**Background**

We make label-printer accessories in a small machining and sheet-metal shop and sell them through dealers. Packing lines need a label applicator: it takes each printed label from the printer and puts it on the side of a passing product. We expect to sell 200 a year. There is no money for moulds or casting dies, and one fitter builds each unit with hand tools.

**Goals**

- Label faces that are upright or lean back by up to 40°. Upright faces pass 290 mm from the printer's peel edge, give or take 10 mm.
- 20 labels a minute, from 35 x 45 mm to 40 x 50 mm (length x width).
- Push on the product with no more than 40 N. Also label goods that mustn't be touched.
- Report a missing product.
- Accept label pads up to 0.2 kg heavier.
- Let the user set the label pickup with hand tools: 5 mm in height, 10 mm across, 5 mm in gap and 0.5° each way in tilt.

**Constraints**

- The printer has two hinge lugs, 10 mm high and bored 4.2 mm, 264 mm apart on an upright line 7 mm out from its side. An M5 hole lies 47 mm in front of that line, near the upper lug.
- The label leaves the peel edge sloping 38° down.
- The unit must swing open without tools for loading ribbon.
- At most 5 kg and 450 mm high.
- Compressed air at 4.5 bar, 6 bar at most. Nothing may strike when the air returns.
- The printer gives 24 V and 5 V, 15 W in all, and its commands, through a 15-pin D-sub lead.
- Dry packing hall, 5 to 40 °C, paper dust.
- Dealers repair on site, so wear parts must be stock items.
- Parts and labour below €1,100 a unit.

# The design

## What the label has to do

The label comes off with its sticky side facing down, 38° from plumb toward the printer, and must end upright, facing away from it. So it turns through 38 + 90 = 128° and travels about 290 mm. Products vary by 20 mm, so the last movement has to be straight and yielding.

| Way to carry the label | At the brief's limits | Result |
|---|---|---|
| Straight cylinder | about 300 mm of stroke, and the label still isn't turned | out |
| Swing arm alone | at 151 mm radius, a face 20 mm nearer is met acos(131/151) = 30° off square | out |
| Swing arm with a short stroke | the arm turns the label, the stroke takes up the distance | chosen |

The pad face stands 151 mm from the swing axis. With the arm level it is about 270 mm from the peel edge, and the stroke reaches a product up to 35 mm further on.

A gearmotor could swing the arm, but it would need a motor driver and a way to slow down at both ends. An air vane drive with two cushioned, movable stops works from the same kind of valve as the stroke cylinder, on air that the pad needs anyway.

## Swing: torque and stopping

The worst place is the level arm with the heavier pad. The masses are 0.25 kg of pad and rod at 105 mm, 0.19 kg of lever and cylinder at 43 mm, 0.04 kg of piston and bolt at 88 mm and 0.2 kg of payload at 151 mm. That is 0.068 kg m x 9.81 = 0.67 N m. The drive gives 1.0 N m at 4.5 bar.

With the stroke out, the weight asks for 0.84 N m, and the product's 35 N, acting 8.5 mm off the axis, adds 0.30. The vane holds 0.45 MPa x 13 mm x (22² - 6²)/2 = 1.31 N m, and seal friction helps it hold. The margin over 1.14 N m is small, and a product that meets only the pad's lower edge, 33 mm off the axis, asks for 0.84 + 1.16 = 2.0 N m and pushes the arm back. A stronger drive or a catch at the end stop must prevent that.

The push overhangs the rear bearing by 47 mm. With 26 mm between bearings, that one carries 35 x 73/26 = 98 N, and the 8 mm shaft sees about 33 MPa. The drive's permitted side load has yet to be checked. A 2 mm key and a slit clamp hold the lever.

Each stop is an M6 shock absorber, 25.5 mm from the axis. It takes about 0.06 J of motion and, at the drive's peak of 1.1 N m, 1.1 x 4/25.5 = 0.17 J of drive work, against 0.6 J allowed. Its steel body is then the fixed stop. The end stop moves along a ring track and sets the arm from 45° to 95° past plumb.

## Stroke: a push that stays below 40 N

A 10 mm bore gives 78.5 mm² x 0.45 MPa = 35 N. A 12 mm bore would give 51 N, too much. At 6 bar even the 10 mm bore gives 47 N, so the supply is regulated to 4.5 bar: a stock regulator, locked at that pressure, comes in the box and goes into the hose ahead of the unit. Its pressure drop takes a little of the vane's holding torque and belongs in the test of that torque. Upward it has little room: at 45° the 0.49 kg of piston, pad and payload add 3.4 N, so 40 N is reached at (40 - 3.4)/78.5 = 0.466 MPa, or 4.66 bar. Whether the regulator keeps below that must be checked. The piston travels 40 mm.

The pad is offset from the piston by 34 mm, which makes 1.2 N m. One 8 mm hardened rod in a 45 mm ball bush takes it and keeps the pad from turning. Over about 30 mm of bush that is 40 N, against 431 N rated.

Between piston and pad sits a spring of 8 to 20 N with 6 mm of travel. A sensor trips at 5 mm. A clamped stop on the rod sets the mode:

- **Pressing on:** it stands 41 mm back, so the piston ends first. Only a product can trip the sensor, and a stroke without contact is a fault.
- **Blowing on:** it is clamped further forward, halts the pad short of the product and trips the sensor itself. A stock light sensor must therefore look for the product before the air blows; its place and a fifth sensor input on the interface board have to be worked out.

## Picking up the label

The pad is 49 x 61 mm. Its 36 suction holes of 1 mm lie in a field of 31 x 37 mm, which the smallest label covers only if it lies central. At -0.6 bar they hold 36 x 0.785 x 0.06 = 1.7 N, against a label of under a gram. A blow tube below the peel edge lifts the label onto the pad with three jets.

## Hanging on the printer and setting the pad

The unit hangs by two 4 mm pins and swings shut onto two flat pins, so it has no hole to find on that arc. A captive knurled screw holds it. A locking plate under the upper lug stops it being unhooked.

Product push falls in front of the flat pins and pulls on the hinges with about 35 x 74/47 = 55 N, most of it on the lower pin.

| Setting | Range | How |
|---|---|---|
| Tilt | ±3 mm over 264 mm, ±0.65° | lower hinge in a groove |
| Coarse height | 10 mm steps | row of M5 holes |
| Fine height | 6 mm | setting screw, upright tongue |
| Across | 12 mm | slot along the crossbeam |
| Gap | 6 mm | foot on a level guide |

Tongues and grooves guide every setting but the coarse height while its screws are loose.

## Air, wiring and housing

A remote cabinet would need a second enclosure and longer hoses. Instead, valves and boards share a 69 x 79 x 264 mm housing on the mounting plate. One drilled manifold carries four valves and ties the front plate to the mounting plate.

A hand valve shuts off the air. A soft-start valve then refills the drives slowly, so the arm should creep to its home stop. The valve opens fully at half pressure, where the drive gives about 0.5 N m, or 0.35 if its seal friction doesn't fall with the pressure. With the heavier pad, home asks for 0.67 x sin 38° = 0.41 N m, which must be tested, and the level arm for 0.67 N m, which is too much. The controller must therefore hold the swing valve at home while the air returns.

Two 4 mm tubes and two sensor leads reach the drive in a spiral wrap. The pad and cylinder lines hang in a loop with slack for the swing. Both bundles are clipped to a post on the hood, and the higher one arches to about 395 mm.

## Materials and processes at 200 a year

Without moulds or dies, shapes come from plate, bar and sheet. Milled pockets have corners for a 6 mm cutter, and sheet keeps one thickness and bend radius.

| Pieces | Material | Process |
|---|---|---|
| Plates, manifold, beam, slides, pad | aluminium 6061-T6 | milled, anodised |
| Carrier | 6061-T6 angle | sawn, milled |
| Swing lever | 6061-T6 | milled, keyway broached |
| Chassis | galvanised steel, 1.5 mm | laser-cut, bent |
| Cover, hood, hose post, locking plate | stainless 304, 1.5 mm | laser-cut, bent |
| Knurled screw, locating pins, adapter bolt | stainless 303 | turned |
| Blow tube | stainless 304 | turned, drilled |
| Hood spacer | 6061-T6 | turned |
| Board guides | acetal | milled |
| Contact spring | spring steel | coiled |
| Sliding film on the pad | clear adhesive PET film | laser-cut |
| Circuit boards | FR4 | etched, soldered |

Drive, cylinder, ball bush, plain bushes, regulator, valves, ejector, sensors and fittings are bought.

## Building and repairing it

Hinges go on the mounting plate first, then chassis, boards, the manifold with its valves, ejector, hood, front plate and cover. The crossbeam and carrier follow. The stroke unit is built on the bench and clamped to the drive shaft. Blow tube and outer hose bundles come last. Clinch nuts and standoffs need a press, so they must be set before the fitter's hand tools take over.

Three screws free the cover. Valves unscrew singly, and the control board slides out.

The sliding film is cut from stock adhesive film, clear so that a dealer can pierce the 36 holes on the pad; whether labels still slide over them has to be tried. The contact spring must be chosen from a catalogue, which may move its seat.

The adapter bolt would wear the pad holder's own bore, so it runs in two stock plain bushes, 10 x 12 x 8 mm. They are plastic, as steel would screen the sensor's magnet. One ends 0.5 mm short of the sensor's thread and stands 3 mm out inside the contact spring. The other starts 0.5 mm past the dog screw's thread and needs a 46 mm bolt: one of 40 mm would reach only 2 mm into it.

## Check against the brief

| Target | Verdict |
|---|---|
| Upright to 40° leaning | met: 45° |
| 280 to 300 mm from the peel edge | met: about 270 to 305 mm |
| 20 a minute | to be tested: at 200°/s and 200 mm/s, movement takes 1.7 s of 3 s |
| Label sizes | to be tested: a 35 mm label that starts at the pad's edge leaves 7 of the 36 holes open |
| Push up to 40 N | steady push met at 4.5 bar: 35 N; to be tested with the heavier pad's weight at 45°: 39 N, and 40 N at 4.66 bar; the knock on contact is to be tested; a 6 bar supply would give 47 N, and the regulator brings it down to the same 35 N |
| No-touch labelling | to be tested |
| Missing product reported | met when pressing on; missed when blowing on, where the stop itself trips the sensor |
| 0.2 kg heavier pad | swinging met: 0.67 of 1.0 N m; holding to be tested: 1.14 of 1.31 N m, and only if the product meets the pad's middle; missed at its lower edge: 2.0 N m, and still 1.6 N m without the extra weight |
| Pickup settings | met: 6, 12 and 6 mm, ±0.65° |
| Printer mount | met: 4 mm pins, 264 mm apart and 7 mm out; the M5 screw stands 47.3 mm in front, with 0.8 mm of play each way |
| Opening for ribbon without tools | to be tested: the screw is undone by hand, but the hinges' rear edges meet the printer's side at about 45°, and must be cut back if ribbon needs more |
| 5 kg, 450 mm | met: 4.5 kg, about 395 mm |
| 15 W | met: coils 8 W, sensors 1 W, logic 0.5 W |
| 6 bar | to be tested |
| Gentle return of air | to be tested, with the swing valve held at home |
| Dust, 5 to 40 °C | to be tested |
| Stock wear parts | missed in part: drive, cylinder, bushes and valves are stock, and the sliding film is cut from stock, with its pierced holes to be tested; the contact spring is our own |
| €1,100 | not costed; bought air units, plain plate and bent sheet serve it, but parts and labour must be priced before release |

Weak spots still open: fine height covers 6 mm of each 10 mm step, so 4 mm between holes can't be reached without longer carrier slots and more room under the rider. The arm has no brake and sinks when the air is shut off, which can catch a hand: it needs a catch or a guard, and the buyer must be asked which. The hanging loop's life is untested and needs a cycling test.

## Unseen gaps, a home-made spring

The model that follows doesn't yet have the light sensor, a catalogue spring, a firmer hold on the level arm, or a catch or guard for when it sinks. All hold up release, the spring because dealers repair on site.

design.py (build123d, millimetres) builds the pieces and their assembly, and ends with product, the parts list, where each made piece names the folder of its shop programs. Its other words: bodies: what moves as one, the first standing still; joins: how the copies of a body hold; joints: a tree, each at 0 in the pose drawn; after: joints that move first; holds_by: the pair that keeps a setting, or hand, or load; stops: copies that meet at the end of a range; followers: pushed along until they touch; springs: their two ends; cables: drawn only; order: each copy with the way it comes from, and how far; show: about six seconds of the product at work; stands: false if it is held, hung or bolted down; mounted: what a wall, door or bench holds; hosted: borne by the machine named in part_of; part_of: the larger machine; in_place: wound, tied or threaded where it sits; yearly: how many are made in a year; spec: the ratings, loads, sizes and flows of such a product; drives: what moves each axis; tools: tool points with their payload. Part 1 of 4:

FILE: design.py
"""Pneumatic swing label applicator, left-hand: a vane drive swings a short-stroke unit with a vacuum pad."""

import math

from build123d import *


UP = (Align.CENTER, Align.CENTER, Align.MIN)
DOWN = (Align.CENTER, Align.CENTER, Align.MAX)
PX, NX, PY, NY, PZ, NZ = (1, 0, 0), (-1, 0, 0), (0, 1, 0), (0, -1, 0), (0, 0, 1), (0, 0, -1)

# Screws and threads
CLEAR = {2: 2.4, 3: 3.4, 4: 4.5, 5: 5.5}
COUNTERBORE = {3: (6, 3.2), 4: (8, 4.4), 5: (9.5, 5.4)}
COUNTERSINK = {3: 6.8, 4: 9, 5: 11.3}
PITCH = {2: 0.4, 3: 0.5, 4: 0.7, 5: 0.8, 6: 1}
CLINCH_HOLE = {3: 4.2, 4: 5.4}
G18, G18_PITCH = 9.73, 0.907  # pipe thread G1/8
LEAD_IN, DOWEL_GRIP, GUIDE_PLAY = 0.4, 0.02, 0.06

# Control housing. On its printer-side wall x is the height, y the depth and z the distance from the mounting plate.
SHEET, BEND_R = 1.5, 1.5
BEND = SHEET + BEND_R
SEAM = 0.2
BOX_LEFT, BOX_RIGHT, BOX_DEPTH, BOX_H = -8, 61, 79, 264
CHASSIS_W = 66
COVER_LIP, COVER_TOP, COVER_REAR = 7.7, 16, 20
COVER_TOP_SCREW = (0, 24)
COVER_REAR_X, COVER_REAR_Z = 5, (90, 230)
CHASSIS_SCREWS = [(82, 10), (20, 68), (245, 10), (245, 68)]
HOSE_WINDOW = (12, 51, 26, 66)  # in the chassis' top, x from, to, y from, to
HOOD_LEFT, HOOD_FRONT, HOOD_TOP = 3, 22, 295
HOOD_TAIL, HOOD_SCREW_X, HOOD_SCREW_Z = 247, (25, 48), 254
HOOD_WINDOW = (9, 26.5, 27, 64)
HOOD_GROMMET, GROMMET_HOLE = (50, 58), 10
SPACER_AT = (283, 71)
SPACER_D, SPACER_CHAMFER, SPACER_RELIEF, SPACER_THREAD = 8, 0.5, (3, 1.5), 8
SPACER_L = BOX_RIGHT - HOOD_LEFT - SHEET
POST_LEFT, POST_FRONT, POST_H, POST_W = 28, 32, 43.5, 15.5
POST_SCREW_X, POST_SCREW_Y, WINDOW_R = 38, (50, 70), 5
CLIP_AT_Z, CLIP_BAND, CLIP_EYE, LOOP_CLIP_Y, LOOP_CLIP_D = 310, 1.25, 11, 55, 11  # two P-clips on the post take the bundles' pull

# Mounting plate and what holds it on the printer. It hangs by two pins in the printer's hinge lugs (bore 4.2), swings shut
# until two flat locating pins lie on the printer's side, and is held there by the knurled screw. That side ends above the blow tube.
MOUNT_T, MOUNT_H, MOUNT_FRONT, MOUNT_REAR = 6, 392, -3, 84
HINGE_H, HINGE_W, HINGE_T, HINGE_PIN, HINGE_DOWEL = 28, 18, 10, 4, 3
HINGE_PIN_L, HINGE_PIN_PROUD, HINGE_BEVEL, LUG_H = 35, 0.5, 5, 10  # the bevel clears the printer as the unit swings open
HINGE_AT, TILT_AT = MOUNT_H - HINGE_H / 2, 114
HINGE_SCREW_Y, HINGE_SCREW_PITCH, HINGE_DOWEL_Y, HINGE_PIN_Y = 79.5, 17, 69, 74.3
HINGE_RELIEF = (4.2, 16)  # the pin is gripped over three diameters only
TILT, TILT_SCREW_Y = (-3, 3), (44, 56)  # the lower hinge slides across the plate: 0.65 degrees each way sets the pad parallel to the peel edge
TILT_FRONT, TILT_T, TILT_SEAT, POCKET_R = 36, 5.5, 1, 3.2
LOCK, LOCK_RECESS, SIGHT_HOLE = (-3.5, 3.5), (11, 1.5), (360, 58.5)  # the screw in the upright slot lifts a plate under the upper lug, so that the unit can't be unhooked
LOCK_FRONT, LOCK_EAR, LOCK_FINGER, LOCK_LOW, LOCK_TOP, LOCK_LIP, LOCK_PLAY = 19, 62, (66, 81), 330, 363, 8, 0.15
LOCK_FINGER_Z = MOUNT_H - HINGE_H - LUG_H - SEAM - LOCK[1]
LOCATOR_Y, LOCATOR_AT = 27, (357, 70)  # the upper pin is also the nut of the locking screw
LOCATOR_D, LOCATOR_BODY, LOCATOR_THREAD = 12, 12, 7.5
KNURLED_AT, KNURLED_D, KNURLED_H, KNURLED_CHAMFER = (372, LOCATOR_Y), 11, 10, 0.6
KNURLED_L, KNURLED_THREAD, KNURLED_HOLE, CLIP_GROOVE, CLIP_T = 26, 9.5, 6.6, 4, 0.7
KNURLED_FLOAT = 9  # it draws back 1 more than it enters the printer, so it starts square once the unit is shut
CLIP_Z = MOUNT_T + KNURLED_FLOAT
BUMPER_AT = 304
PLUG_AT, PLUG_SCREWS, PLUG_WINDOW, PLUG_FLANGE = (40, 100), 33.3, (27, 10.5), 0.8  # D-sub 15, IEC 60807, in the free rear wall: x, height
AIR_HOLE_AT, BULKHEAD_D, BULKHEAD_L, BULKHEAD_AXIS, BULKHEAD_REACH = (79.5, 66), 8, 17.5, 5, 15  # support air turns down inside the gap to the printer

# Base plate; x to the right, y up
BASE_T, BASE_W, BASE_H, BASE_R = 6, 57, 296, 5.5
BASE_TAB_Z, BASE_NOTCH = 267, (34, 34, 100)  # notch: width, from, to
ROW_X, ROW_TOP, ROW_PITCH, ROW_COUNT = 26.5, 285, 10, 18
ROW = [(ROW_X, ROW_TOP - k * ROW_PITCH) for k in range(ROW_COUNT)]
BASE_SCREWS = [(17, 8), (34.5, 24.5), (10, 120), (46, 120), (50.5, 221)]

# Air inlet
SHUTOFF_AT = (5, 10, 283)
SHUTOFF_SCREWS = [(-2.5, 291), (-2.5, 273)]
SHUTOFF_NECK, COUPLING_H = 19, 6
INLET_ELBOW = dict(thread=G18, length=5.5, flats=15, hex_h=9, body=14, height=26, reach=29, tube=8)
DRIVE_ELBOW = dict(thread=5, length=3.5, flats=8, hex_h=5, body=8.6, height=12, reach=15, tube=4)
SOFT_W, SOFT_H, SOFT_REACH, SOFT_BORE, SOFT_AXIS = 15, 16, 33, 4, 5.5  # soft-start valve on the manifold's inlet

# Manifold and valves. The manifold fills the chassis' corner and ties the base plate to the mounting plate.
MANIFOLD_AT, MANIFOLD_H, MANIFOLD_W, MANIFOLD_T, MANIFOLD_BEVEL = (136, SHEET), 56, 71.5, 28, 1.5
VALVE_Y = [23 + k * 10.5 for k in range(4)]  # swing, stroke, blow air, vacuum and support air
PORT_P, PORT_PITCH, PORT_D, VALVE_SCREW = 25, 7, 2.5, 20.5
GALLERY_D, GALLERY_Z, RISER_D, RISER_Z, OVERRUN = 5, 22, 3.3, (15, 5), 2
FEED_Y, VENT_Y, FEED_Z, SENSE_D = 12.5, 62, 21, 4.2
G18_CORE, FEED_THREAD, FEED_CORE, VENT_THREAD, VENT_CORE = 8.8, 7, 10, 5.5, 7.5
SUPPLY_PLUG_THREAD, VENT_PLUG_THREAD, SENSE_THREAD, PORT_THREAD, MANIFOLD_THREAD = 8, 7, 6, 5, 10
PORT_LOW, PORT_HIGH, EXHAUSTS = PORT_P - PORT_PITCH, PORT_P + PORT_PITCH, (PORT_P - 2 * PORT_PITCH, PORT_P + 2 * PORT_PITCH)
BLOW = 2  # the valve whose two halves share one outlet
OUTLETS = [(y, z) for k, y in enumerate(VALVE_Y) for z in RISER_Z[: 1 if k == BLOW else 2]]
MANIFOLD_SCREWS = [(10, 12.5), (46, 63.5)]
TIE_X, TIE_Z, TIE_THREAD = (16, 38), 15, 9.5
VALVE_END, VALVE_LEAD_Z = -50, 16
NEEDLE_Z, NEEDLE_HOLE, NEEDLE_HOLES = 8, 5, (16.5, 8.5)  # a screwdriver reaches both air throttles through the rear wall
EJECTOR_SCREWS = [(8, 61), (30, 42)]
EJECTOR_AT, EJECTOR_SIZE = (19, SHEET, 52), (30, 14, 34)

# Boards
PCB, STANDOFF = 1.6, 8
INTERFACE_AT, INTERFACE_SIZE = (6, 6), (67, 67)
INTERFACE_HOLES = [(4, 4), (63, 4), (4, 52), (63, 52)]
SENSOR_SOCKETS = [(38, 22), (38, 32), (30, 42), (38, 42)]  # swing home, swing out, stroke home, contact
PRINTER_SOCKET, DRIVER_SOCKET, CARD_SOCKET = (48, 34), (58, 24), (33.5, 60)
PRESSURE_SENSORS = [(26, 30, 0), (11.5, 15, 180)]  # supply, vacuum: the middle pin, and the turn from a port that points forward
PORT_AXIS, PORT_ROOT, PORT_TIP, CLAMP_W = 5.5, 10.5, 15.75, 3.5  # Honeywell 40PC
CARD_PINS, CARD_PITCH, CARD_SOCKET_H = 20, 2.54, 8.5
CONTROL_SIZE, CONTROL_RISE, CONTROL_PADS_Y = (59, 40), 19, 3.14
DRIVER_AT, DRIVER_SIZE = (86, 12), (42, 56)
DRIVER_HOLES = [(4, 4), (22, 4), (4, 52), (22, 52)]
DRIVER_INLET, VALVE_SOCKET_X = (4.5, 24), 13  # screws and sockets lie below the valves' coils, open to a finger
VALVE_SOCKETS = [(VALVE_SOCKET_X, MANIFOLD_AT[1] + y - DRIVER_AT[1]) for y in VALVE_Y]
PLUG_TOP = 8
GUIDE_L, GUIDE_W, GUIDE_H, GUIDE_Z, GUIDE_SCREWS = 34, 8, 12, 39, 14
GUIDE_SLOT, GUIDE_SLOT_DEPTH, GUIDE_SCREW_BACK, GUIDE_THREAD = 2, 2.2, 1, 8
CARD_X = INTERFACE_AT[0] + CARD_SOCKET[0]
CARD_Y = INTERFACE_AT[1] + CARD_SOCKET[1] + CARD_PITCH / 2 + PCB  # the control board's underside
GUIDE_SLOT_Z = BOX_DEPTH - 2 * SHEET - CARD_Y + PCB / 2
GUIDE_APART = CONTROL_SIZE[0] / 2 + SEAM + GUIDE_W / 2 - GUIDE_SLOT_DEPTH

# Crossbeam. On it x points forward, y up and z to the left.
BEAM_Z, BEAM_H, BEAM_T, BEAM_LEFT, BEAM_END, BEAM_CHAMFER = 163, 40, 10, 33, 107, 3.5
FOOT_T, FOOT_LEFT, FOOT_RIGHT, FOOT_LOW, FOOT_SEAT = 10, -35, 46, -26, 1.5
FOOT_SCREW_Z, PAD_GAP, FOOT_TAB, FOOT_R = (135, 115), (-3, 3), (10, -59), 3.2  # the screws stand below the slide, open to a straight key
RAIL_L, RAIL_H, RAIL_T, RAIL_HOLE = 42, 30, 4.5, 5.1  # the foot slides level on this guide, which moves along the row of holes with it
RAIL_Z = sum(FOOT_SCREW_Z) / 2
BEAM_ROOT = BASE_T + FOOT_T - FOOT_SEAT
BEAM_SCREW_Y = (-12, 12)
BLOCK_W, BLOCK_H, BLOCK_T, BLOCK_SEAT, BLOCK_SCREW_Z, BLOCK_SINK = 11, 12, 15, 7, 6, 3
BLOCK_MARK_AT, BLOCK_MARK = (3.5, 3), (2.5, 1.5)
SLIDE_AT, SLIDE_T, SLIDE_H, SLIDE_NOSE, SLIDE_TAIL, SLIDE_TAPER = 70, 12, 33, 23, -32, 8.5
TONGUE_W, TONGUE_T, TONGUE_L, TONGUE_X = 14, 2, 44, -10
UPRIGHT_W, UPRIGHT_H, UPRIGHT_X = 12, 30, 8  # the upright tongue that guides the carrier, in line with its weight
ACROSS_SCREWS, HEIGHT_SCREWS = (6, -14), (-4, -24)
ACROSS, HEIGHT = (-2, 10), (-3.5, 2.5)
RIDER_GAP, RIDER_H, RIDER_T, RIDER_NOSE, RIDER_TAIL = 4, 10.5, 11.5, 17, -13
RIDER_SCREWS = [(-7.5, 4.5), (7.5, 4.5)]
RIDER_Z = BEAM_Z + SLIDE_H / 2 + RIDER_GAP
SETTING_L = 20

# Carrier and vane drive, about the swing axis; x to the right, y up, z forward from the carrier's face
AXIS_X, AXIS_Z, CARRIER_Y = -39, 159, -96
CARRIER_T, CARRIER_LEFT, CARRIER_LOW, CARRIER_TOP, CARRIER_LEG, CARRIER_R = 8, -38, -36, 38, 60, 6
CARRIER_RIGHT = BEAM_LEFT - SLIDE_T - AXIS_X
FLANGE, FLANGE_T, FLANGE_HOLES, PILOT = 56, 8, 48, 24
CLOCK_SCREWS = [(-FLANGE / 2 - 3.5, y) for y in (-15.5, 15.5)]  # their heads square the flange
BARREL, BARREL_END, HEAD_END, GROOVE_D, GROOVE_W = 53, 20, 27, 49, 3
CHAMBER_D, CHAMBER_FLOOR, VANE_HUB, SHOE, HEAD_D = 44, 7, 12, (80, 103), 45
TRACK, TRACK_DEPTH, STOP_CLAMP_R, STOP_CLAMP_ANGLE = (19, 21), 1.5, 24.3, 19  # the stops run in it
SHAFT, SHAFT_BACK, SHAFT_END = 8, -19, 49.5
KEY_Z, KEY_W, KEY_L, KEYWAY_TOP = -14, 2, 8, SHAFT / 2 + 1
DRIVE_BEARING_Z, DRIVE_SEAL_Z = (-4, 22), (2.5, 20.3)
PORT_R, PORTS = 34.5, [(113, 26, 22), (70, 10, -19)]  # angle, height of its seat, way of its throttle
THROTTLE_AXIS, THROTTLE_ARM, THROTTLE_REACH = 6, 11.5, 18
ARM_ANGLE = 38  # at home, from plumb toward the printer
LABEL_ANGLE, LABEL_ANGLES = 90, (45, 95)  # from plumb, away from the printer; at 90 the stroke is level
SWING, SWING_LEAST, SWING_MOST = (ARM_ANGLE + angle for angle in (LABEL_ANGLE, *LABEL_ANGLES))
HOME_STOP = 300
STOP_FACE, STOP_TAPER = 5, 7  # the stop lever's faces: from the axis, and to its centre line
END_STOP = HOME_STOP + 2 * STOP_TAPER - SWING
STOP_R, STOP_Z, STOP_L, STOP_LUG, STOP_LUG_X = 25.5, 34.5, 37, (7, 14), (-5, 6)
STOP_BASE, STOP_CLAMP_L = STOP_Z - 3.5, 4
# Each stop screw is a shock absorber: its plunger takes the 0.23 J of arm, payload and drive, then the lever lies on its steel body
BUFFER_STROKE, PLUNGER_D, PLUNGER_L, PLUNGER_PISTON = 4, 2.5, 12, (4, 4)
SENSOR_Z, SENSOR_L, SENSOR_GAP, SENSOR_SCREW_L = 44, 18, 1, 4  # behind the steel stop, and clear of an 8 mm box spanner on its nut
CAP_D, CAP_Z, CAP_T, CAP_LEG, CAP_HOOK_Z, CAP_SKIRT = 57, 47, 2, 250, 15, (-5, 135)

# Stroke unit; x across the arm, y forward, z along the stroke from the swing axis
ARM_Y, STROKE, CONTACT, CONTACT_TRIP = -66, 30, 6, 5
CYLINDER_X, CYLINDER_Z, CYLINDER_BARREL, CYLINDER_HEAD, HEAD_L = -20, 75, 11.3, 18, 14
CYLINDER_BORE, CYLINDER_STROKE, CYLINDER_L, TAIL_L, CYLINDER_PORTS, PORT_FLAT = 10, 40, 85, 12, (-6, -79), 8
NOSE_D, NOSE_PITCH, NOSE_L, PISTON_ROD, ROD_OUT, ROD_THREAD = 12, 1.25, 12, 4, 16, 12  # ISO 6432
LEVER_LEFT, LEVER_W, LEVER_BACK, LEVER_KNEE, LEVER_NECK, LEVER_R = -7.5, 20, -27, 38, (-4, 58), 3.2
HUB_Y, HUB_T, HUB_TAIL, CLAMP_Z, SLIT = 11, 10, -15, -9, 2
TOE_Y, TOE_T, TOE_SCREWS = 7, 4, [(-2.5, 2.5), (7.5, 2.5)]
ROD_AT, ROD_D, ROD_L = (2.5, -17), 8, 140
BUSH_D, BUSH_L, BUSH_PILOT, BUSH_FLOOR = 15, 45, 2, 4
BUSH_Z = CYLINDER_Z + BUSH_PILOT - BUSH_L
STOPPER_W, STOPPER_T, STOPPER_TAIL, STOPPER_SCREW, BUFFER_T = 16, 8, -12, -8, 2
# To press labels on, the stop stands right back: the piston then ends its stroke first, and only a product trips the contact sensor.
# To blow them on, it is clamped further forward, and trips the sensor itself at the stroke that is set.
STOPPER_GAP = CYLINDER_STROKE + 1
ROD_TAIL = BUSH_Z - BUSH_FLOOR - STOPPER_GAP - BUFFER_T - STOPPER_T
PLATE_T, PLATE_R, PLATE_RIGHT = 5, 9, 17
BOLT_Z, BOLT_D, BOLT_L, BOLT_CHAMFER, COLLAR_T = 88, 9.96, 46, 0.7, 1.5
BOLT_RELIEF, BOLT_THREAD, MAGNET_Z, MAGNET_SEAT = (4.2, 3), 16.2, 107.5, (3.1, 2.5)
DOG_Z, DOG_Y, DOG_SCREW_L, DOG_D, DOG_L, DOG_SLOT = 123, -12.5, 10, 3.5, 2.75, (3.6, 3)  # ISO 4028
SPRING_D, SPRING_WIRE, SPRING_SEAT, SPRING_FREE, SPRING_COILS = 16, 1.2, 107, 22, 3.5
SPRING_PILOT, PILOT_L, SPRING_POCKET = 13.3, 2, 17
SPRING_L = SPRING_SEAT - BOLT_Z - COLLAR_T
HOLDER_Z, HOLDER_R, HOLDER_RIGHT, HOLDER_GUIDE, HOLDER_NOTCH, HOLDER_BORE = 94.5, 12, 29, 39.5, 6.5, 10
HOLDER_BUSH_D, HOLDER_BUSH_L, HOLDER_BUSH_Z = 12, 8, (104, 126)  # either side of the sensor and the dog screw; plastic, so that the sensor still sees the magnet
HOLDER_FOOT, HOLDER_FOOT_T = 40, 9.5
HOLDER_LUG, ROD_SET_Z = 15.5, 108
HALL_Z, HALL_L, HALL_GAP = MAGNET_Z + CONTACT_TRIP + 2.5, 20, 0.7  # it switches 2.5 before the magnet is under it
PAD_Z, PAD_T, FILM_T = 144, 3.5, 0.3
PAD_W, PAD_L, PAD_AT = 49, 61, (8.5, -18.5)
FOOT_SCREWS = [(15, -7.5), (15, 7.5)]
PAD_SCREWS, HOLDER_SCREW, PAD_PORTS = [(-11, -44.5), (20, -44.5)], (-4, 0), [(-5, -33), (6, -33)]
PAD_SPOT = (6, 0.7)
CHAMBERS, CHAMBER_DEPTH = [(-10, 27, -39.5, -15), (-10, 9, -39.5, 2.5), (20, 27, -39.5, 2.5)], 2  # one room round the foot's screw
SUCTION_D, SUCTION_PITCH, SUCTION_GRID = 1, 6, (6, 7)

# Blow tube, under the peel edge
BLOW_AT, BLOW_D, BLOW_BORE, BLOW_L, BLOW_THREAD = (83, 47), 8, 4, 61, 6.5  # 2 clear of the pad's sweep at any setting
JETS, JET_D, JET_AIM, JET_SLANT = [33 + 10 * k for k in range(3)], 1, 145, 45  # they lean forward, and meet the first row of suction holes evenly about its middle
JET_GROOVE, JET_RAMP = 1, 25  # each jet leaves square to the flank of a turned groove
JET_R = (BLOW_D - JET_GROOVE) / 2
JET_WAY = (math.cos(math.radians(JET_SLANT)), 0, math.sin(math.radians(JET_SLANT)))
BRACKET_LEFT, BRACKET_RIGHT, BRACKET_H, BRACKET_T, BRACKET_CUT = 58, 96, 55.5, 8, 9
BRACKET_SCREWS = [(BOX_RIGHT + MOUNT_T / 2, z) for z in (24, 42)]

# The spiral wrap's centre line, from the hood to the drive
WRAP_D, WRAP_WALL, WRAP_PITCH, WRAP_GAP = 13.5, 0.7, 14, 0.8
WRAP_LINE = [(20, 32, 300), (20, 32, 310), (20, 32, 320), (20.5, 31, 336), (23, 26, 355), (27, 11, 376), (30, -16, 388), (30, -45, 384), (27, -68, 366), (22, -84, 338), (16, -94, 307), (8, -101, 273), (-2, -106, 237)]

# The hanging loop to the arm: its centre line, and the angle at which the vacuum tube lies on it
LOOP_LINE = [(-7, 45, 356), (-29, 25, 351), (-45, 13, 330), (-55, 5, 306), (-65, -2, 280), (-74, -8, 257), (-88, -17, 219), (-99, -24, 185), (-99, -27, 162), (-90, -29, 142), (-73, -29, 125), (-55, -29, 118), (-38, -30, 114)]
LOOP_TWIST = [-60, -55, -55, -55, -50, -35, 45, 110, 135, 150, 155, 160, 150]
PAD_TUBE, DRIVE_TUBE, SUPPLY_TUBE, LEAD = 6, 4, 8, 2.5
WIDE_TIES, NARROW_TIES = (1, 3), (5, 7, 9, 11)
WIDE_TIE, NARROW_TIE, TIE_SHIFT = 14, 12, 1.5


def at(point, z=PZ, x=None):
    """A place whose z axis points along z."""
    return Location(Plane(point, x_dir=x or (PY if abs(z[0]) > 0.9 else PX), z_dir=z))


def polar(r, angle, z=0):
    return (r * math.cos(math.radians(angle)), r * math.sin(math.radians(angle)), z)


def rod(d, z0, z1, xy=(0, 0), mode=Mode.ADD):
    """Feature: a cylinder along z."""
    with Locations((*xy, min(z0, z1))):
        Cylinder(d / 2, abs(z1 - z0), align=UP, mode=mode)


def block(x0, x1, y0, y1, z0, z1, mode=Mode.ADD):
    """Feature: a box between its faces."""
    with Locations(((x0 + x1) / 2, (y0 + y1) / 2, (z0 + z1) / 2)):
        Box(abs(x1 - x0), abs(y1 - y0), abs(z1 - z0), mode=mode)


def holes(places, d, depth, sink=None, bore=None):
    """Feature: holes that go down from each place, with a countersink's diameter or a counterbore's diameter and depth."""
    with Locations(*places):
        Cylinder(d / 2, depth, align=DOWN, mode=Mode.SUBTRACT)
        if sink:
            Cone(d / 2, sink / 2, (sink - d) / 2, align=DOWN, mode=Mode.SUBTRACT)
        if bore:
            Cylinder(bore[0] / 2, bore[1], align=DOWN, mode=Mode.SUBTRACT)


def tapped(places, d, depth, core=None):
    """Feature: blind threads, whose core holes run three pitches deeper."""
    holes(places, d, depth)
    holes(places, core or d - PITCH[d], depth + 3 * PITCH[d])


def sector(r0, r1, start, end):
    """Sketch feature: part of a ring."""
    with BuildLine() as line:
        outer = CenterArc((0, 0), r1, start, end - start)
        inner = CenterArc((0, 0), r0, start, end - start)
        Line(outer @ 0, inner @ 0)
        Line(outer @ 1, inner @ 1)
    make_face(line.edges())


def flange(a, b):
    """Feature: the bend on a tray's outer edge a to b, counter-clockwise. Gives the wall's plane: x along that edge, y up, z outward."""
    along = (Vector(b) - Vector(a)).normalized()
    out = along.cross(Vector(PZ))
    length = (Vector(b) - Vector(a)).length
    with BuildSketch(Plane(Vector(a) - out * BEND + Vector(0, 0, BEND), x_dir=-out, z_dir=along), mode=Mode.PRIVATE) as arc:
        sector(BEND_R, BEND, 180, 270)
    extrude(arc.sketch, amount=length, dir=along)
    return Plane(a, x_dir=along, z_dir=out)


def wall(x0, x1, h):
    """Sketch feature: a wall from its bend up to h."""
    with Locations((x0, BEND)):
        Rectangle(x1 - x0, h - BEND, align=Align.MIN)


def cut_holes(points, d):
    """Sketch feature: round holes."""
    with Locations(*points):
        Circle(d / 2, mode=Mode.SUBTRACT)


def cut_window(x0, x1, y0, y1, r=3, mode=Mode.SUBTRACT):
    """Sketch feature: a window with round corners."""
    with Locations(((x0 + x1) / 2, (y0 + y1) / 2)):
        RectangleRounded(abs(x1 - x0), abs(y1 - y0), r, mode=mode)


def pockets(boxes, z, depth):
    """Feature: milled pockets from the face at z; depth is along +z."""
    with BuildSketch(Plane.XY.offset(z)) as outline:
        for box in boxes:
            cut_window(*box, POCKET_R, Mode.ADD)
    extrude(outline.sketch, amount=depth, mode=Mode.SUBTRACT)


def shifted(points, by):
    return [(x + by[0], y + by[1]) for x, y in points]


def on(points, z, way=PZ):
    """Places on a face at height z."""
    return [at((x, y, z), way) for x, y in points]


STANDOFFS = shifted(INTERFACE_HOLES, INTERFACE_AT) + shifted(DRIVER_HOLES, DRIVER_AT)
MANIFOLD_BOLTS = shifted(MANIFOLD_SCREWS, MANIFOLD_AT)
GUIDE_BOLTS = [(CARD_X + side * (GUIDE_APART + GUIDE_SCREW_BACK), GUIDE_Z + k * GUIDE_SCREWS / 2) for side in (-1, 1) for k in (-1, 1)]
HINGE_BOLTS = [(HINGE_AT + k * HINGE_SCREW_PITCH / 2, HINGE_SCREW_Y) for k in (-1, 1)]
TILT_BOLTS = [(TILT_AT, y) for y in TILT_SCREW_Y]
TILT_GROOVE = (TILT_AT - (HINGE_H + GUIDE_PLAY) / 2, TILT_AT + (HINGE_H + GUIDE_PLAY) / 2, TILT_FRONT + TILT[0] - 4, MOUNT_REAR + 4)
LOCK_POCKETS = [(LOCK_LOW + LOCK[0] - SEAM, top + LOCK[1] + SEAM, LOCK_FRONT - LOCK_PLAY, rear + LOCK_PLAY) for top, rear in ((LOCK_TOP, LOCK_EAR), (LOCK_FINGER_Z + POCKET_R, LOCK_FINGER[1]))]
TIE_BOLTS = [(BOX_RIGHT - SHEET - TIE_Z, MANIFOLD_AT[0] + x) for x in TIE_X]  # behind the foot
PLUG_BOLTS = [(PLUG_AT[0], PLUG_AT[1] + k * PLUG_SCREWS / 2) for k in (-1, 1)]
FLANGE_BOLTS = [(i * FLANGE_HOLES / 2, k * FLANGE_HOLES / 2) for i in (-1, 1) for k in (-1, 1)]
SUCTION_FIELD = [(PAD_AT[0] + (i - (SUCTION_GRID[0] - 1) / 2) * SUCTION_PITCH, PAD_AT[1] + (k - (SUCTION_GRID[1] - 1) / 2) * SUCTION_PITCH) for i in range(SUCTION_GRID[0]) for k in range(SUCTION_GRID[1])]
SUCTION_HOLES = [(x, y) for x, y in SUCTION_FIELD if any(x0 < x < x1 and y0 < y < y1 for x0, x1, y0, y1 in CHAMBERS)]
CLIP_BOLTS = [(y + CLIP_EYE, CLIP_AT_Z) for y in (WRAP_LINE[0][1], LOOP_CLIP_Y)]
BRACKET_BACK = MOUNT_FRONT + BRACKET_T
LEG_SLOT_Z = [-CARRIER_Y - SLIDE_AT - x for x in HEIGHT_SCREWS]  # behind the carrier's face
LEG_SLOT_Y = BEAM_Z - AXIS_Z - sum(HEIGHT) / 2
LEG_GROOVE_Z = CARRIER_Y + SLIDE_AT + UPRIGHT_X
LEG_BOLTS = [(RIDER_Z + y - AXIS_Z, CARRIER_Y + SLIDE_AT + x) for x, y in RIDER_SCREWS]


# Frame and control housing


def make_mounting_plate():
    lock_screw = (LOCATOR_AT[0], LOCATOR_Y)
    with BuildPart() as plate:
        with BuildSketch():
            with Locations((0, MOUNT_FRONT)):
                Rectangle(MOUNT_H, MOUNT_REAR - MOUNT_FRONT, align=Align.MIN)
            cut_window(-10, BRACKET_H + 4, MOUNT_FRONT - 10, BRACKET_BACK, 3.5)  # seat of the blow tube's bracket
            with Locations(lock_screw):
                SlotOverall(LOCK[1] - LOCK[0] + 5.1, CLEAR[5], mode=Mode.SUBTRACT)
            with Locations((HINGE_AT, HINGE_DOWEL_Y)):
                SlotCenterToCenter(4, HINGE_DOWEL + 0.1, mode=Mode.SUBTRACT)
        extrude(amount=-MOUNT_T)
        with BuildSketch():
            with Locations(lock_screw):
                SlotCenterToCenter(LOCK[1] - LOCK[0], LOCK_RECESS[0])
        extrude(amount=-LOCK_RECESS[1], mode=Mode.SUBTRACT)
        pockets(LOCK_POCKETS, -MOUNT_T, SHEET)  # guides the locking plate
        pockets([TILT_GROOVE], -MOUNT_T, TILT_SEAT)  # guides the lower hinge
        holes(on(CHASSIS_SCREWS + TILT_BOLTS + [SPACER_AT], 0), 4, MOUNT_T)
        holes(on(MANIFOLD_BOLTS, 0), CLEAR[4], MOUNT_T)
        holes(on([KNURLED_AT], 0), KNURLED_HOLE, MOUNT_T)
        holes(on([SIGHT_HOLE], 0), CLEAR[3], MOUNT_T)
        holes(on([AIR_HOLE_AT], 0), BULKHEAD_D + SEAM, MOUNT_T)
        holes(on(HINGE_BOLTS, 0), CLEAR[3], MOUNT_T, sink=COUNTERSINK[3])
        holes(on([(LOCATOR_AT[1], LOCATOR_Y)], 0), CLEAR[5], MOUNT_T, sink=COUNTERSINK[5])
        tapped([at((z, BRACKET_BACK, -MOUNT_T / 2), NY) for _, z in BRACKET_SCREWS], 3, 9)
    return plate.part


def knuckle(hinge):
    """Feature: the block round a hinge pin. Its origin is level with its middle, on the mounting plate's rear edge."""
    block(-HINGE_H / 2, HINGE_H / 2, -HINGE_W, 0, -HINGE_T, 0)
    chamfer(hinge.edges().filter_by(Axis.X).group_by(Axis.Y)[-1].sort_by(Axis.Z)[0], HINGE_BEVEL)
    holes([at((HINGE_H / 2, HINGE_PIN_Y - MOUNT_REAR, -HINGE_T / 2), PX)], HINGE_PIN - DOWEL_GRIP, HINGE_H, sink=HINGE_PIN + 2 * LEAD_IN, bore=HINGE_RELIEF)


def make_hinge_block():
    with BuildPart() as hinge:
        knuckle(hinge)
        holes(on([(k * HINGE_SCREW_PITCH / 2, HINGE_SCREW_Y - MOUNT_REAR) for k in (-1, 1)], 0), 3, HINGE_T)
        holes(on([(0, HINGE_DOWEL_Y - MOUNT_REAR)], 0), HINGE_DOWEL - DOWEL_GRIP, HINGE_T, sink=HINGE_DOWEL + 2 * LEAD_IN)
    return hinge.part


def make_tilt_block():
    """The lower hinge. It lies in a groove of the mounting plate, and both of its screws stand in one slot."""
    with BuildPart() as hinge:
        knuckle(hinge)
        block(-HINGE_H / 2, HINGE_H / 2, TILT_FRONT - MOUNT_REAR, -HINGE_W, -TILT_T, 0)
        block(-HINGE_H / 2, HINGE_H / 2, TILT_FRONT - MOUNT_REAR, 0, 0, TILT_SEAT)
        with BuildSketch(Plane.XY.offset(TILT_SEAT)):
            with Locations((0, sum(TILT_SCREW_Y) / 2 - MOUNT_REAR)):
                SlotOverall(TILT_SCREW_Y[1] - TILT_SCREW_Y[0] + TILT[1] - TILT[0] + 4.1, CLEAR[4], rotation=90)
        extrude(amount=-TILT_SEAT - TILT_T, mode=Mode.SUBTRACT)
    return hinge.part


def make_locking_plate():
    """x is the depth, y the height; its lip comes up under the printer's upper lug."""
    shoulder = LOCK_FINGER_Z - BEND
    with BuildPart() as plate:
        with BuildSketch():
            cut_window(LOCK_FRONT, LOCK_EAR, LOCK_LOW, LOCK_TOP, POCKET_R, Mode.ADD)
            cut_window(LOCK_FRONT, LOCK_FINGER[1], LOCK_LOW, shoulder - SHEET, POCKET_R, Mode.ADD)
            with Locations((LOCK_FINGER[0], LOCK_LOW + POCKET_R)):
                Rectangle(LOCK_FINGER[1] - LOCK_FINGER[0], shoulder - LOCK_LOW - POCKET_R, align=Align.MIN)
            cut_holes([(LOCATOR_Y, LOCATOR_AT[0])], CLEAR[5])
        extrude(amount=SHEET)
        with BuildSketch(flange((LOCK_FINGER[1], LOCK_FINGER_Z), (LOCK_FINGER[0], LOCK_FINGER_Z))):
            wall(0, LOCK_FINGER[1] - LOCK_FINGER[0], LOCK_LIP)
        extrude(amount=-SHEET)
    return plate.part


def make_locating_pin():
    """Flat-ended: it sets the distance to the printer, and the hinges set all else."""
    with BuildPart() as pin:
        rod(LOCATOR_D, 0, LOCATOR_BODY)
        chamfer(pin.edges().filter_by(GeomType.CIRCLE), LEAD_IN)
        tapped([at((0, 0, 0), NZ)], 5, LOCATOR_THREAD)
    return pin.part


def make_knurled_screw():
    with BuildPart() as screw:
        rod(KNURLED_D, 0, KNURLED_H)
        rod(5, -KNURLED_L, 0)
        rims = screw.edges().filter_by(GeomType.CIRCLE).group_by(Axis.Z)
        chamfer(rims[0] + rims[-1], KNURLED_CHAMFER)
        rod(5, -CLIP_Z - CLIP_T - 0.05, -CLIP_Z, mode=Mode.SUBTRACT)  # groove of the clip that keeps it captive
        rod(CLIP_GROOVE, -CLIP_Z - CLIP_T - 0.05, -CLIP_Z)
    return screw.part


def make_chassis():
    h, d = BOX_H - SHEET, BOX_DEPTH - SHEET
    lap = SHEET + SEAM - BEND
    with BuildPart() as chassis:
        with BuildSketch():
            with Locations((BEND, BEND)):
                Rectangle(h - 2 * BEND, d - 2 * BEND, align=Align.MIN)
            cut_holes(CHASSIS_SCREWS + MANIFOLD_BOLTS, CLEAR[4])
            cut_holes(STANDOFFS, CLINCH_HOLE[3])
            cut_holes([AIR_HOLE_AT], BULKHEAD_D + 0.5)
        extrude(amount=SHEET)
        with BuildSketch(flange((BEND, 0), (h - BEND, 0))):  # front
            wall(-BEND, h - BEND, BOX_RIGHT)
            cut_holes([(z - BEND, BOX_RIGHT - x) for x, z in BASE_SCREWS], CLINCH_HOLE[4])
            cut_holes([(z - BEND, BOX_RIGHT - x) for x, z in TIE_BOLTS], CLEAR[4] + 0.5)
            cut_holes([(z - BEND, BOX_RIGHT - x) for x, z in EJECTOR_SCREWS], CLEAR[3])
        extrude(amount=-SHEET)
        with BuildSketch(flange((h, BEND), (h, d - BEND))):  # top
            wall(lap, d - 2 * BEND - lap, CHASSIS_W)
            cut_holes([(COVER_TOP_SCREW[1] - BEND, BOX_RIGHT - COVER_TOP_SCREW[0])], CLINCH_HOLE[3])
            cut_holes([(SHUTOFF_AT[1] - BEND, BOX_RIGHT - SHUTOFF_AT[0])], 10)
            cut_window(HOSE_WINDOW[2] - BEND, HOSE_WINDOW[3] - BEND, BOX_RIGHT - HOSE_WINDOW[0], BOX_RIGHT - HOSE_WINDOW[1], WINDOW_R)
        extrude(amount=-SHEET)
        with BuildSketch(flange((h - BEND, d), (BEND, d))):  # rear
            wall(-BEND, h - BEND, CHASSIS_W)
            cut_holes([(h - BEND - z, BOX_RIGHT - COVER_REAR_X) for z in COVER_REAR_Z], CLINCH_HOLE[3])
            cut_holes([(h - BEND - HOOD_SCREW_Z, BOX_RIGHT - x) for x in HOOD_SCREW_X], CLINCH_HOLE[3])
            cut_holes([(h - BEND - x, z) for x, z in GUIDE_BOLTS], CLEAR[3])
            cut_holes([(h - BEND - z, BOX_RIGHT - x) for x, z in PLUG_BOLTS], 3.2)
            with Locations((h - BEND - PLUG_AT[1], BOX_RIGHT - PLUG_AT[0])):
                RectangleRounded(*PLUG_WINDOW, 2.5, mode=Mode.SUBTRACT)
            cut_holes([(h - BEND - MANIFOLD_AT[0] - MANIFOLD_H - NEEDLE_Z, z) for z in NEEDLE_HOLES], NEEDLE_HOLE)
        extrude(amount=-SHEET)
        with BuildSketch(flange((0, d - BEND), (0, BEND))):  # bottom
            wall(lap, d - 2 * BEND - lap, CHASSIS_W)
        extrude(amount=-SHEET)
    return chassis.part


def make_cover():
    """x is the depth, y the height."""
    top = BOX_H - BEND
    with BuildPart() as cover:
        block(BEND, BOX_DEPTH - BEND, 0, top, 0, SHEET)
        with BuildSketch(flange((0, top), (0, 0))):  # front lip
            wall(SHEET + SEAM - BEND, top, COVER_LIP)
        extrude(amount=-SHEET)
        with BuildSketch(flange((BOX_DEPTH, 0), (BOX_DEPTH, top))):  # rear
            wall(0, BOX_H - SHEET - SEAM, COVER_REAR)
            cut_holes([(z, COVER_REAR_X - BOX_LEFT) for z in COVER_REAR_Z], CLEAR[3])
        extrude(amount=-SHEET)
        with BuildSketch(flange((BOX_DEPTH - BEND, BOX_H), (BEND, BOX_H))):  # top, cut back round the inlet tube
            wall(-BEND, BOX_DEPTH - BEND, COVER_LIP)
            wall(-BEND, BOX_DEPTH - BEND - SHUTOFF_AT[1] - 6, COVER_TOP)
            cut_holes([(BOX_DEPTH - BEND - COVER_TOP_SCREW[1], COVER_TOP_SCREW[0] - BOX_LEFT)], CLEAR[3])
        extrude(amount=-SHEET)
    return cover.part


def make_hood():
    """x is the depth, y runs to the right, z down."""
    d, w, h = BOX_DEPTH - HOOD_FRONT, BOX_RIGHT - SEAM - HOOD_LEFT, HOOD_TOP - BOX_H - SEAM
    lap = SHEET + SEAM - BEND
    with BuildPart() as hood:
        with BuildSketch():
            with Locations((BEND, BEND)):
                Rectangle(d - 2 * BEND, w - BEND, align=Align.MIN)
            cut_window(*(y - HOOD_FRONT for y in HOOD_WINDOW[2:]), *(x - HOOD_LEFT for x in HOOD_WINDOW[:2]), WINDOW_R)
            cut_holes([(HOOD_GROMMET[1] - HOOD_FRONT, HOOD_GROMMET[0] - HOOD_LEFT)], GROMMET_HOLE)
            cut_holes([(y - HOOD_FRONT, POST_SCREW_X - HOOD_LEFT) for y in POST_SCREW_Y], CLEAR[3])
        extrude(amount=SHEET)
        with BuildSketch(flange((BEND, 0), (d - BEND, 0))):  # left
            wall(-BEND, d - BEND, h)
            cut_holes([(SPACER_AT[1] - HOOD_FRONT - BEND, HOOD_TOP - SPACER_AT[0])], CLEAR[4])
        extrude(amount=-SHEET)
        with BuildSketch(flange((d, BEND), (d, w))):  # rear, with a tail that laps the chassis
            wall(lap, w - BEND, h)
            wall(BOX_LEFT + COVER_REAR + 1 - HOOD_LEFT - BEND, w - BEND, HOOD_TOP - HOOD_TAIL)
            cut_holes([(x - HOOD_LEFT - BEND, HOOD_TOP - HOOD_SCREW_Z) for x in HOOD_SCREW_X], CLEAR[3])
        extrude(amount=-SHEET)
        with BuildSketch(flange((0, w), (0, BEND))):  # front
            wall(0, w - BEND - lap, h)
        extrude(amount=-SHEET)
    return hood.part


def make_hose_post():
    """It holds both bundles upright. x is the depth, y the height."""
    d = BOX_DEPTH - POST_FRONT
    with BuildPart() as post:
        with BuildSketch():
            with Locations((BEND, BEND)):
                Rectangle(d - BEND, POST_H - 2 * BEND, align=Align.MIN)
            cut_holes(shifted(CLIP_BOLTS, (-POST_FRONT, -HOOD_TOP)), CLINCH_HOLE[3])
        extrude(amount=SHEET)
        with BuildSketch(flange((BEND, 0), (d, 0))):  # foot
            wall(0, d - BEND, POST_W)
            cut_holes([(y - POST_FRONT - BEND, POST_SCREW_X - POST_LEFT) for y in POST_SCREW_Y], CLINCH_HOLE[3])
        extrude(amount=-SHEET)
        with BuildSketch(flange((d, POST_H), (BEND, POST_H))):  # top
            wall(0, d - SHEET - SEAM, POST_W)
        extrude(amount=-SHEET)
        with BuildSketch(flange((0, POST_H - BEND), (0, BEND))):  # front
            wall(-BEND, POST_H - BEND, POST_W)
        extrude(amount=-SHEET)
    return post.part


def make_hood_spacer():
    with BuildPart() as spacer:
        rod(SPACER_D, 0, SPACER_L)
        rod(4, -MOUNT_T, 0)
        rims = spacer.edges().filter_by(GeomType.CIRCLE).group_by(Axis.Z)
        chamfer(rims[0] + rims[-1], SPACER_CHAMFER)
        rod(4, -SPACER_RELIEF[1], 0, mode=Mode.SUBTRACT)
        rod(SPACER_RELIEF[0], -SPACER_RELIEF[1], 0)
        tapped([at((0, 0, SPACER_L))], 4, SPACER_THREAD)
    return spacer.part


def make_base_plate():
    notch_w, notch_low, notch_top = BASE_NOTCH
    with BuildPart() as plate:
        with BuildSketch():
            outline = Polygon((0, 0), (BASE_W, 0), (BASE_W, BASE_H), (BOX_LEFT, BASE_H), (BOX_LEFT, BASE_TAB_Z), (0, BASE_TAB_Z + BOX_LEFT), align=None)
            fillet(outline.vertices().sort_by_distance((0, BASE_TAB_Z + BOX_LEFT))[0], BASE_R)
            cut_window(-10, notch_w, notch_low, notch_top, BASE_R)  # frees the ejector's screws
        extrude(amount=BASE_T)
        holes(on(ROW, BASE_T), 5, BASE_T)
        holes(on(BASE_SCREWS + TIE_BOLTS, BASE_T), CLEAR[4], BASE_T, sink=COUNTERSINK[4])
        holes(on(SHUTOFF_SCREWS, BASE_T), CLEAR[3], BASE_T, sink=COUNTERSINK[3])
    return plate.part


def riser_end(y, z):
    return PORT_LOW if z == RISER_Z[1] or y == VALVE_Y[BLOW] else PORT_HIGH


def make_manifold():
    """Three galleries run under the valves: exhaust, supply, exhaust. Risers take the working ports to the top face."""
    top = MANIFOLD_T
    with BuildPart() as manifold:
        block(0, MANIFOLD_H, 0, MANIFOLD_W, 0, top)
        chamfer(manifold.edges().filter_by(Axis.X).group_by(Axis.Y)[0].sort_by(Axis.Z)[0], MANIFOLD_BEVEL)  # clears the chassis' bend
        supply, vents = [at((PORT_P, 0, GALLERY_Z), NY)], [at((x, MANIFOLD_W, GALLERY_Z), PY) for x in EXHAUSTS]
        holes(supply, GALLERY_D, VALVE_Y[-1] + OVERRUN)
        holes(vents, GALLERY_D, MANIFOLD_W - VALVE_Y[0] + OVERRUN)
        holes(supply, 6, SUPPLY_PLUG_THREAD)
        holes(vents, 6, VENT_PLUG_THREAD)
        feed, vent = at((MANIFOLD_H, FEED_Y, FEED_Z), PX), at((0, VENT_Y, FEED_Z), NX)
        holes([feed], GALLERY_D, MANIFOLD_H - PORT_P + OVERRUN)
        holes([vent], GALLERY_D, EXHAUSTS[1] + 2 * OVERRUN)
        holes([feed], G18_CORE, FEED_CORE, bore=(G18, FEED_THREAD))
        holes([vent], G18_CORE, VENT_CORE, bore=(G18, VENT_THREAD))
        sense = [at((0, FEED_Y, FEED_Z), NX)]
        holes(sense, SENSE_D, PORT_P, bore=(5, SENSE_THREAD))
        for y, z in OUTLETS:
            holes([at((MANIFOLD_H, y, z), PX)], RISER_D, MANIFOLD_H - riser_end(y, z))
            tapped([at((MANIFOLD_H, y, z), PX)], 5, PORT_THREAD)
        for k, y in enumerate(VALVE_Y):
            holes(on([(x, y) for x in (PORT_P, *EXHAUSTS)], top), PORT_D, top - GALLERY_Z)
            holes(on([(PORT_HIGH, y)], top), PORT_D, top - RISER_Z[0])
            holes(on([(PORT_LOW, y)], top), PORT_D, top - RISER_Z[k != BLOW])
            tapped(on([(PORT_P + side * VALVE_SCREW, y) for side in (-1, 1)], top), 2, PORT_THREAD)
        tapped(on(MANIFOLD_SCREWS, 0, NZ), 4, MANIFOLD_THREAD)
        tapped([at((x, 0, TIE_Z), NY) for x in TIE_X], 4, TIE_THREAD)
    return manifold.part


def board(size, mounts):
    with BuildPart() as pcb:
        with BuildSketch():
            RectangleRounded(*size, 1, align=Align.MIN)
            if mounts:
                cut_holes(mounts, 3.2)
        extrude(amount=PCB)
    return pcb.part


def make_interface_board():
    return board(INTERFACE_SIZE, INTERFACE_HOLES)


def make_control_board():
    return board(CONTROL_SIZE, [])


def make_valve_board():
    return board(DRIVER_SIZE, DRIVER_HOLES)


def make_board_guide():
    """It stands on the rear wall, z = 0; its slot opens toward +y."""
    with BuildPart() as guide:
        block(-GUIDE_L / 2, GUIDE_L / 2, -GUIDE_W / 2, GUIDE_W / 2, 0, GUIDE_H)
        block(-GUIDE_L / 2, GUIDE_L / 2, GUIDE_W / 2 - GUIDE_SLOT_DEPTH, GUIDE_W / 2, GUIDE_SLOT_Z - GUIDE_SLOT / 2, GUIDE_SLOT_Z + GUIDE_SLOT / 2, Mode.SUBTRACT)
        tapped(on([(k * GUIDE_SCREWS / 2, -GUIDE_SCREW_BACK) for k in (-1, 1)], 0, NZ), 3, GUIDE_THREAD)
    return guide.part


def make_blow_tube_bracket():
    with BuildPart() as bracket:
        with BuildSketch():
            w = BRACKET_RIGHT - BRACKET_LEFT
            Polygon((0, 0), (w, 0), (w, BRACKET_H - BRACKET_CUT), (w - BRACKET_CUT, BRACKET_H), (0, BRACKET_H), align=None)
        extrude(amount=BRACKET_T)
        block(0, BOX_RIGHT + SEAM - BRACKET_LEFT, 0, BRACKET_H, 0, BRACKET_BACK + SEAM, Mode.SUBTRACT)  # laps the chassis' corner
        holes(on(shifted([BLOW_AT], (-BRACKET_LEFT, 0)), BRACKET_T), BLOW_D + 0.1, BRACKET_T, sink=BLOW_D + 0.1 + 2 * LEAD_IN)
        holes(on(shifted(BRACKET_SCREWS, (-BRACKET_LEFT, 0)), BRACKET_T), CLEAR[3], BRACKET_T)
        holes([at((BLOW_AT[0] - BRACKET_LEFT, BRACKET_H, BRACKET_T / 2), PY)], 3, BRACKET_H - BLOW_AT[1])
    return bracket.part


def jet_groove(z):
    """Radius and place of a jet groove's corners, from the plug's side: ramp, root, flank."""
    flank, ramp = JET_GROOVE * math.tan(math.radians(JET_SLANT)), JET_GROOVE / math.tan(math.radians(JET_RAMP))
    return [(BLOW_D / 2, z + flank / 2 + ramp), (BLOW_D / 2 - JET_GROOVE, z + flank / 2), (BLOW_D / 2, z - flank / 2)]


def make_blow_tube():
    with BuildPart() as tube:
        rod(BLOW_D, 0, BLOW_L)
        chamfer(tube.edges().filter_by(GeomType.CIRCLE), LEAD_IN)
        rod(BLOW_BORE, 0, BLOW_L, mode=Mode.SUBTRACT)
        tapped([at((0, 0, 0), NZ), at((0, 0, BLOW_L))], 5, BLOW_THREAD)
        with BuildSketch(Plane.XZ):
            for z in JETS:
                Polygon(*jet_groove(z), align=None)
        revolve(axis=Axis.Z, mode=Mode.SUBTRACT)
        holes([at((JET_R, 0, z), JET_WAY, PY) for z in JETS], JET_D, BLOW_D / 2)
    return tube.part


# Crossbeam and carrier


def make_foot_guide():
    """Its own screw holds it on the base plate; the foot's two screws pass closely through it and set it level."""
    with BuildPart() as guide:
        Box(RAIL_L, RAIL_H, RAIL_T, align=UP)
        holes(on([(0, z - RAIL_Z) for z in FOOT_SCREW_Z], RAIL_T), RAIL_HOLE, RAIL_T)
        holes(on([(0, 0)], RAIL_T), CLEAR[5], RAIL_T, sink=COUNTERSINK[5])
    return guide.part


def make_beam_foot():
    with BuildPart() as foot:
        with BuildSketch():
            corner = (FOOT_TAB[0], FOOT_LOW)
            outline = Polygon((FOOT_LEFT, FOOT_LOW), corner, FOOT_TAB, (FOOT_RIGHT, FOOT_TAB[1]), (FOOT_RIGHT, BEAM_H / 2), (FOOT_LEFT, BEAM_H / 2), align=None, mode=Mode.PRIVATE)
            add(outline.face().fillet_2d(2 * FOOT_R, [outline.vertices().sort_by_distance(corner)[0]]))
            with Locations((FOOT_LEFT, BLOCK_SEAT)):
                Rectangle(BLOCK_W + SEAM, BEAM_H, align=Align.MIN, mode=Mode.SUBTRACT)
            with Locations(*[(ROW_X, z - BEAM_Z) for z in FOOT_SCREW_Z]):
                SlotOverall(PAD_GAP[1] - PAD_GAP[0] + 5.1, CLEAR[5], mode=Mode.SUBTRACT)
        extrude(amount=FOOT_T)
        with BuildSketch(Plane.XY.offset(FOOT_T)):  # squares the beam
            with Locations((BEAM_LEFT + BEAM_T / 2, 0)):
                RectangleRounded(BEAM_T + 0.1, BEAM_H + 2 * FOOT_R, FOOT_R)
        extrude(amount=-FOOT_SEAT, mode=Mode.SUBTRACT)
        block(FOOT_LEFT, FOOT_RIGHT, *(RAIL_Z - BEAM_Z + k * (RAIL_H + GUIDE_PLAY) / 2 for k in (-1, 1)), 0, RAIL_T, Mode.SUBTRACT)  # groove on the guide
        holes(on([(BEAM_LEFT + BEAM_T / 2, y) for y in BEAM_SCREW_Y], 0, NZ), CLEAR[5], FOOT_T, bore=COUNTERBORE[5])
        tapped([at((FOOT_LEFT + BLOCK_W / 2, BLOCK_SEAT, BLOCK_SCREW_Z), PY)], 4, 9)
    return foot.part

def make_end_block():
    with BuildPart() as end:
        block(0, BLOCK_W, 0, BLOCK_H, 0, BLOCK_T)
        chamfer(end.edges().filter_by(Axis.Y), 1)
        holes([at((BLOCK_W / 2, BLOCK_H, BLOCK_SCREW_Z), PY)], CLEAR[4], BLOCK_H, bore=(COUNTERBORE[4][0], BLOCK_SINK))
        holes([at((0, *BLOCK_MARK_AT), NX)], *BLOCK_MARK)
    return end.part


def make_crossbeam():
    length, slide = BEAM_END - BEAM_ROOT, SLIDE_AT - BEAM_ROOT
    travel, middle = ACROSS[1] - ACROSS[0], sum(ACROSS) / 2
    with BuildPart() as beam:
        block(0, length, -BEAM_H / 2, BEAM_H / 2, 0, BEAM_T)
        chamfer(beam.edges().filter_by(Axis.Z).group_by(Axis.X)[-1], BEAM_CHAMFER)
        with BuildSketch(Plane.XY.offset(BEAM_T)):
            with Locations((slide + middle + TONGUE_X, 0)):
                SlotOverall(TONGUE_L + travel + 2, TONGUE_W + 0.1)
        extrude(amount=-TONGUE_T - SEAM, mode=Mode.SUBTRACT)
        with BuildSketch():
            with Locations((slide + middle + sum(ACROSS_SCREWS) / 2, 0)):
                SlotOverall(ACROSS_SCREWS[0] - ACROSS_SCREWS[1] + travel + 5.1, CLEAR[5])
        extrude(amount=BEAM_T, mode=Mode.SUBTRACT)
        tapped([at((0, y, BEAM_T / 2), NX) for y in BEAM_SCREW_Y], 5, 14)
    return beam.part


def make_slide():
    with BuildPart() as slide:
        block(SLIDE_TAIL, SLIDE_NOSE, -SLIDE_H / 2, SLIDE_H / 2, 0, SLIDE_T)
        chamfer(slide.edges().filter_by(Axis.Z).group_by(Axis.X)[-1], SLIDE_TAPER)
        with BuildSketch():
            with Locations((TONGUE_X, 0)):
                SlotOverall(TONGUE_L, TONGUE_W)
        extrude(amount=-TONGUE_T)
        with Locations((UPRIGHT_X, 0, SLIDE_T)):
            Box(UPRIGHT_W, UPRIGHT_H, TONGUE_T, align=UP)
        holes(on([(x, 0) for x in ACROSS_SCREWS + HEIGHT_SCREWS], SLIDE_T + TONGUE_T), 5, SLIDE_T + 2 * TONGUE_T)
    return slide.part


def make_rider():
    with BuildPart() as rider:
        with BuildSketch(Plane.XY.offset(SLIDE_T - RIDER_T)):
            Polygon((RIDER_TAIL, 0), (RIDER_NOSE, 0), (RIDER_NOSE, 1), (RIDER_NOSE + 1 - RIDER_H, RIDER_H), (RIDER_TAIL, RIDER_H), align=None)
        extrude(amount=RIDER_T)
        holes(on(RIDER_SCREWS, SLIDE_T - RIDER_T, NZ), CLEAR[3], RIDER_T, bore=COUNTERBORE[3])
        holes([at((0, RIDER_H, SLIDE_T / 2), PY)], 5, RIDER_H)
    return rider.part


def make_carrier():
    leg = CARRIER_RIGHT - CARRIER_T
    with BuildPart() as carrier:
        block(CARRIER_LEFT, CARRIER_RIGHT, CARRIER_LOW, CARRIER_TOP, -CARRIER_T, 0)
        fillet(carrier.edges().filter_by(Axis.Z).group_by(Axis.X)[0], CARRIER_R)
        block(leg, CARRIER_RIGHT, CARRIER_LOW, CARRIER_TOP, -CARRIER_LEG, 0)
        with BuildSketch(Plane.YZ.offset(leg)):
            with Locations(*[(LEG_SLOT_Y, -z) for z in LEG_SLOT_Z]):
                SlotOverall(HEIGHT[1] - HEIGHT[0] + 5.1, CLEAR[5])
        extrude(amount=CARRIER_T, mode=Mode.SUBTRACT)
        with BuildSketch(Plane.YZ.offset(CARRIER_RIGHT)):  # groove on the slide's upright tongue
            with Locations((LEG_SLOT_Y, LEG_GROOVE_Z)):
                RectangleRounded(UPRIGHT_H + HEIGHT[1] - HEIGHT[0] + 2 * POCKET_R, UPRIGHT_W + GUIDE_PLAY, POCKET_R)
        extrude(amount=-TONGUE_T - SEAM, mode=Mode.SUBTRACT)
        holes([at((0, 0, 0))], PILOT, CARRIER_T, sink=PILOT + 2 * LEAD_IN)
        holes(on(FLANGE_BOLTS, -CARRIER_T, NZ), CLEAR[4], CARRIER_T, bore=COUNTERBORE[4])
        holes(on(CLOCK_SCREWS, 0), 4, CARRIER_T)
        holes([at((CARRIER_RIGHT, y, z), PX) for y, z in LEG_BOLTS], 3, CARRIER_T)
    return carrier.part


# Stroke unit and pad


def make_swing_lever():
    front, right, toe = HUB_Y + HUB_T, LEVER_LEFT + LEVER_W, CYLINDER_Z - TOE_T
    inside = [LEVER_NECK, (LEVER_NECK[0], toe), (HUB_Y, BUSH_Z - BUSH_FLOOR)]
    with BuildPart() as lever:
        with BuildSketch(Plane.YZ.offset(LEVER_LEFT)) as side:
            Polygon((HUB_Y, HUB_TAIL), (front, HUB_TAIL), (front, LEVER_KNEE), *inside[:2], (TOE_Y, toe), (TOE_Y, CYLINDER_Z), (LEVER_BACK, CYLINDER_Z), (LEVER_BACK, BUSH_Z - BUSH_FLOOR), inside[2], align=None)
            fillet([v for v in side.vertices() if (round(v.X), round(v.Y)) in inside], LEVER_R)
        extrude(amount=LEVER_W)
        holes(on([ROD_AT], CYLINDER_Z), BUSH_D, BUSH_L - BUSH_PILOT, sink=BUSH_D + 2 * LEAD_IN)
        holes(on([ROD_AT], CYLINDER_Z), ROD_D + 1, BUSH_L + BUSH_FLOOR)
        holes(on(TOE_SCREWS, CYLINDER_Z), CLEAR[3], TOE_T)
        holes([at((0, front, 0), PY)], SHAFT, HUB_T, sink=SHAFT + 2 * LEAD_IN)
        block(-KEY_W / 2, KEY_W / 2, HUB_Y, front, 0, KEYWAY_TOP, Mode.SUBTRACT)  # keyway, DIN 6885
        block(-SLIT / 2, SLIT / 2, HUB_Y, front, HUB_TAIL, 0, Mode.SUBTRACT)
        holes([at((right, HUB_Y + HUB_T / 2, CLAMP_Z), PX)], 4, right)
        holes([at((LEVER_LEFT, HUB_Y + HUB_T / 2, CLAMP_Z), NX)], CLEAR[4], -LEVER_LEFT)
    return lever.part
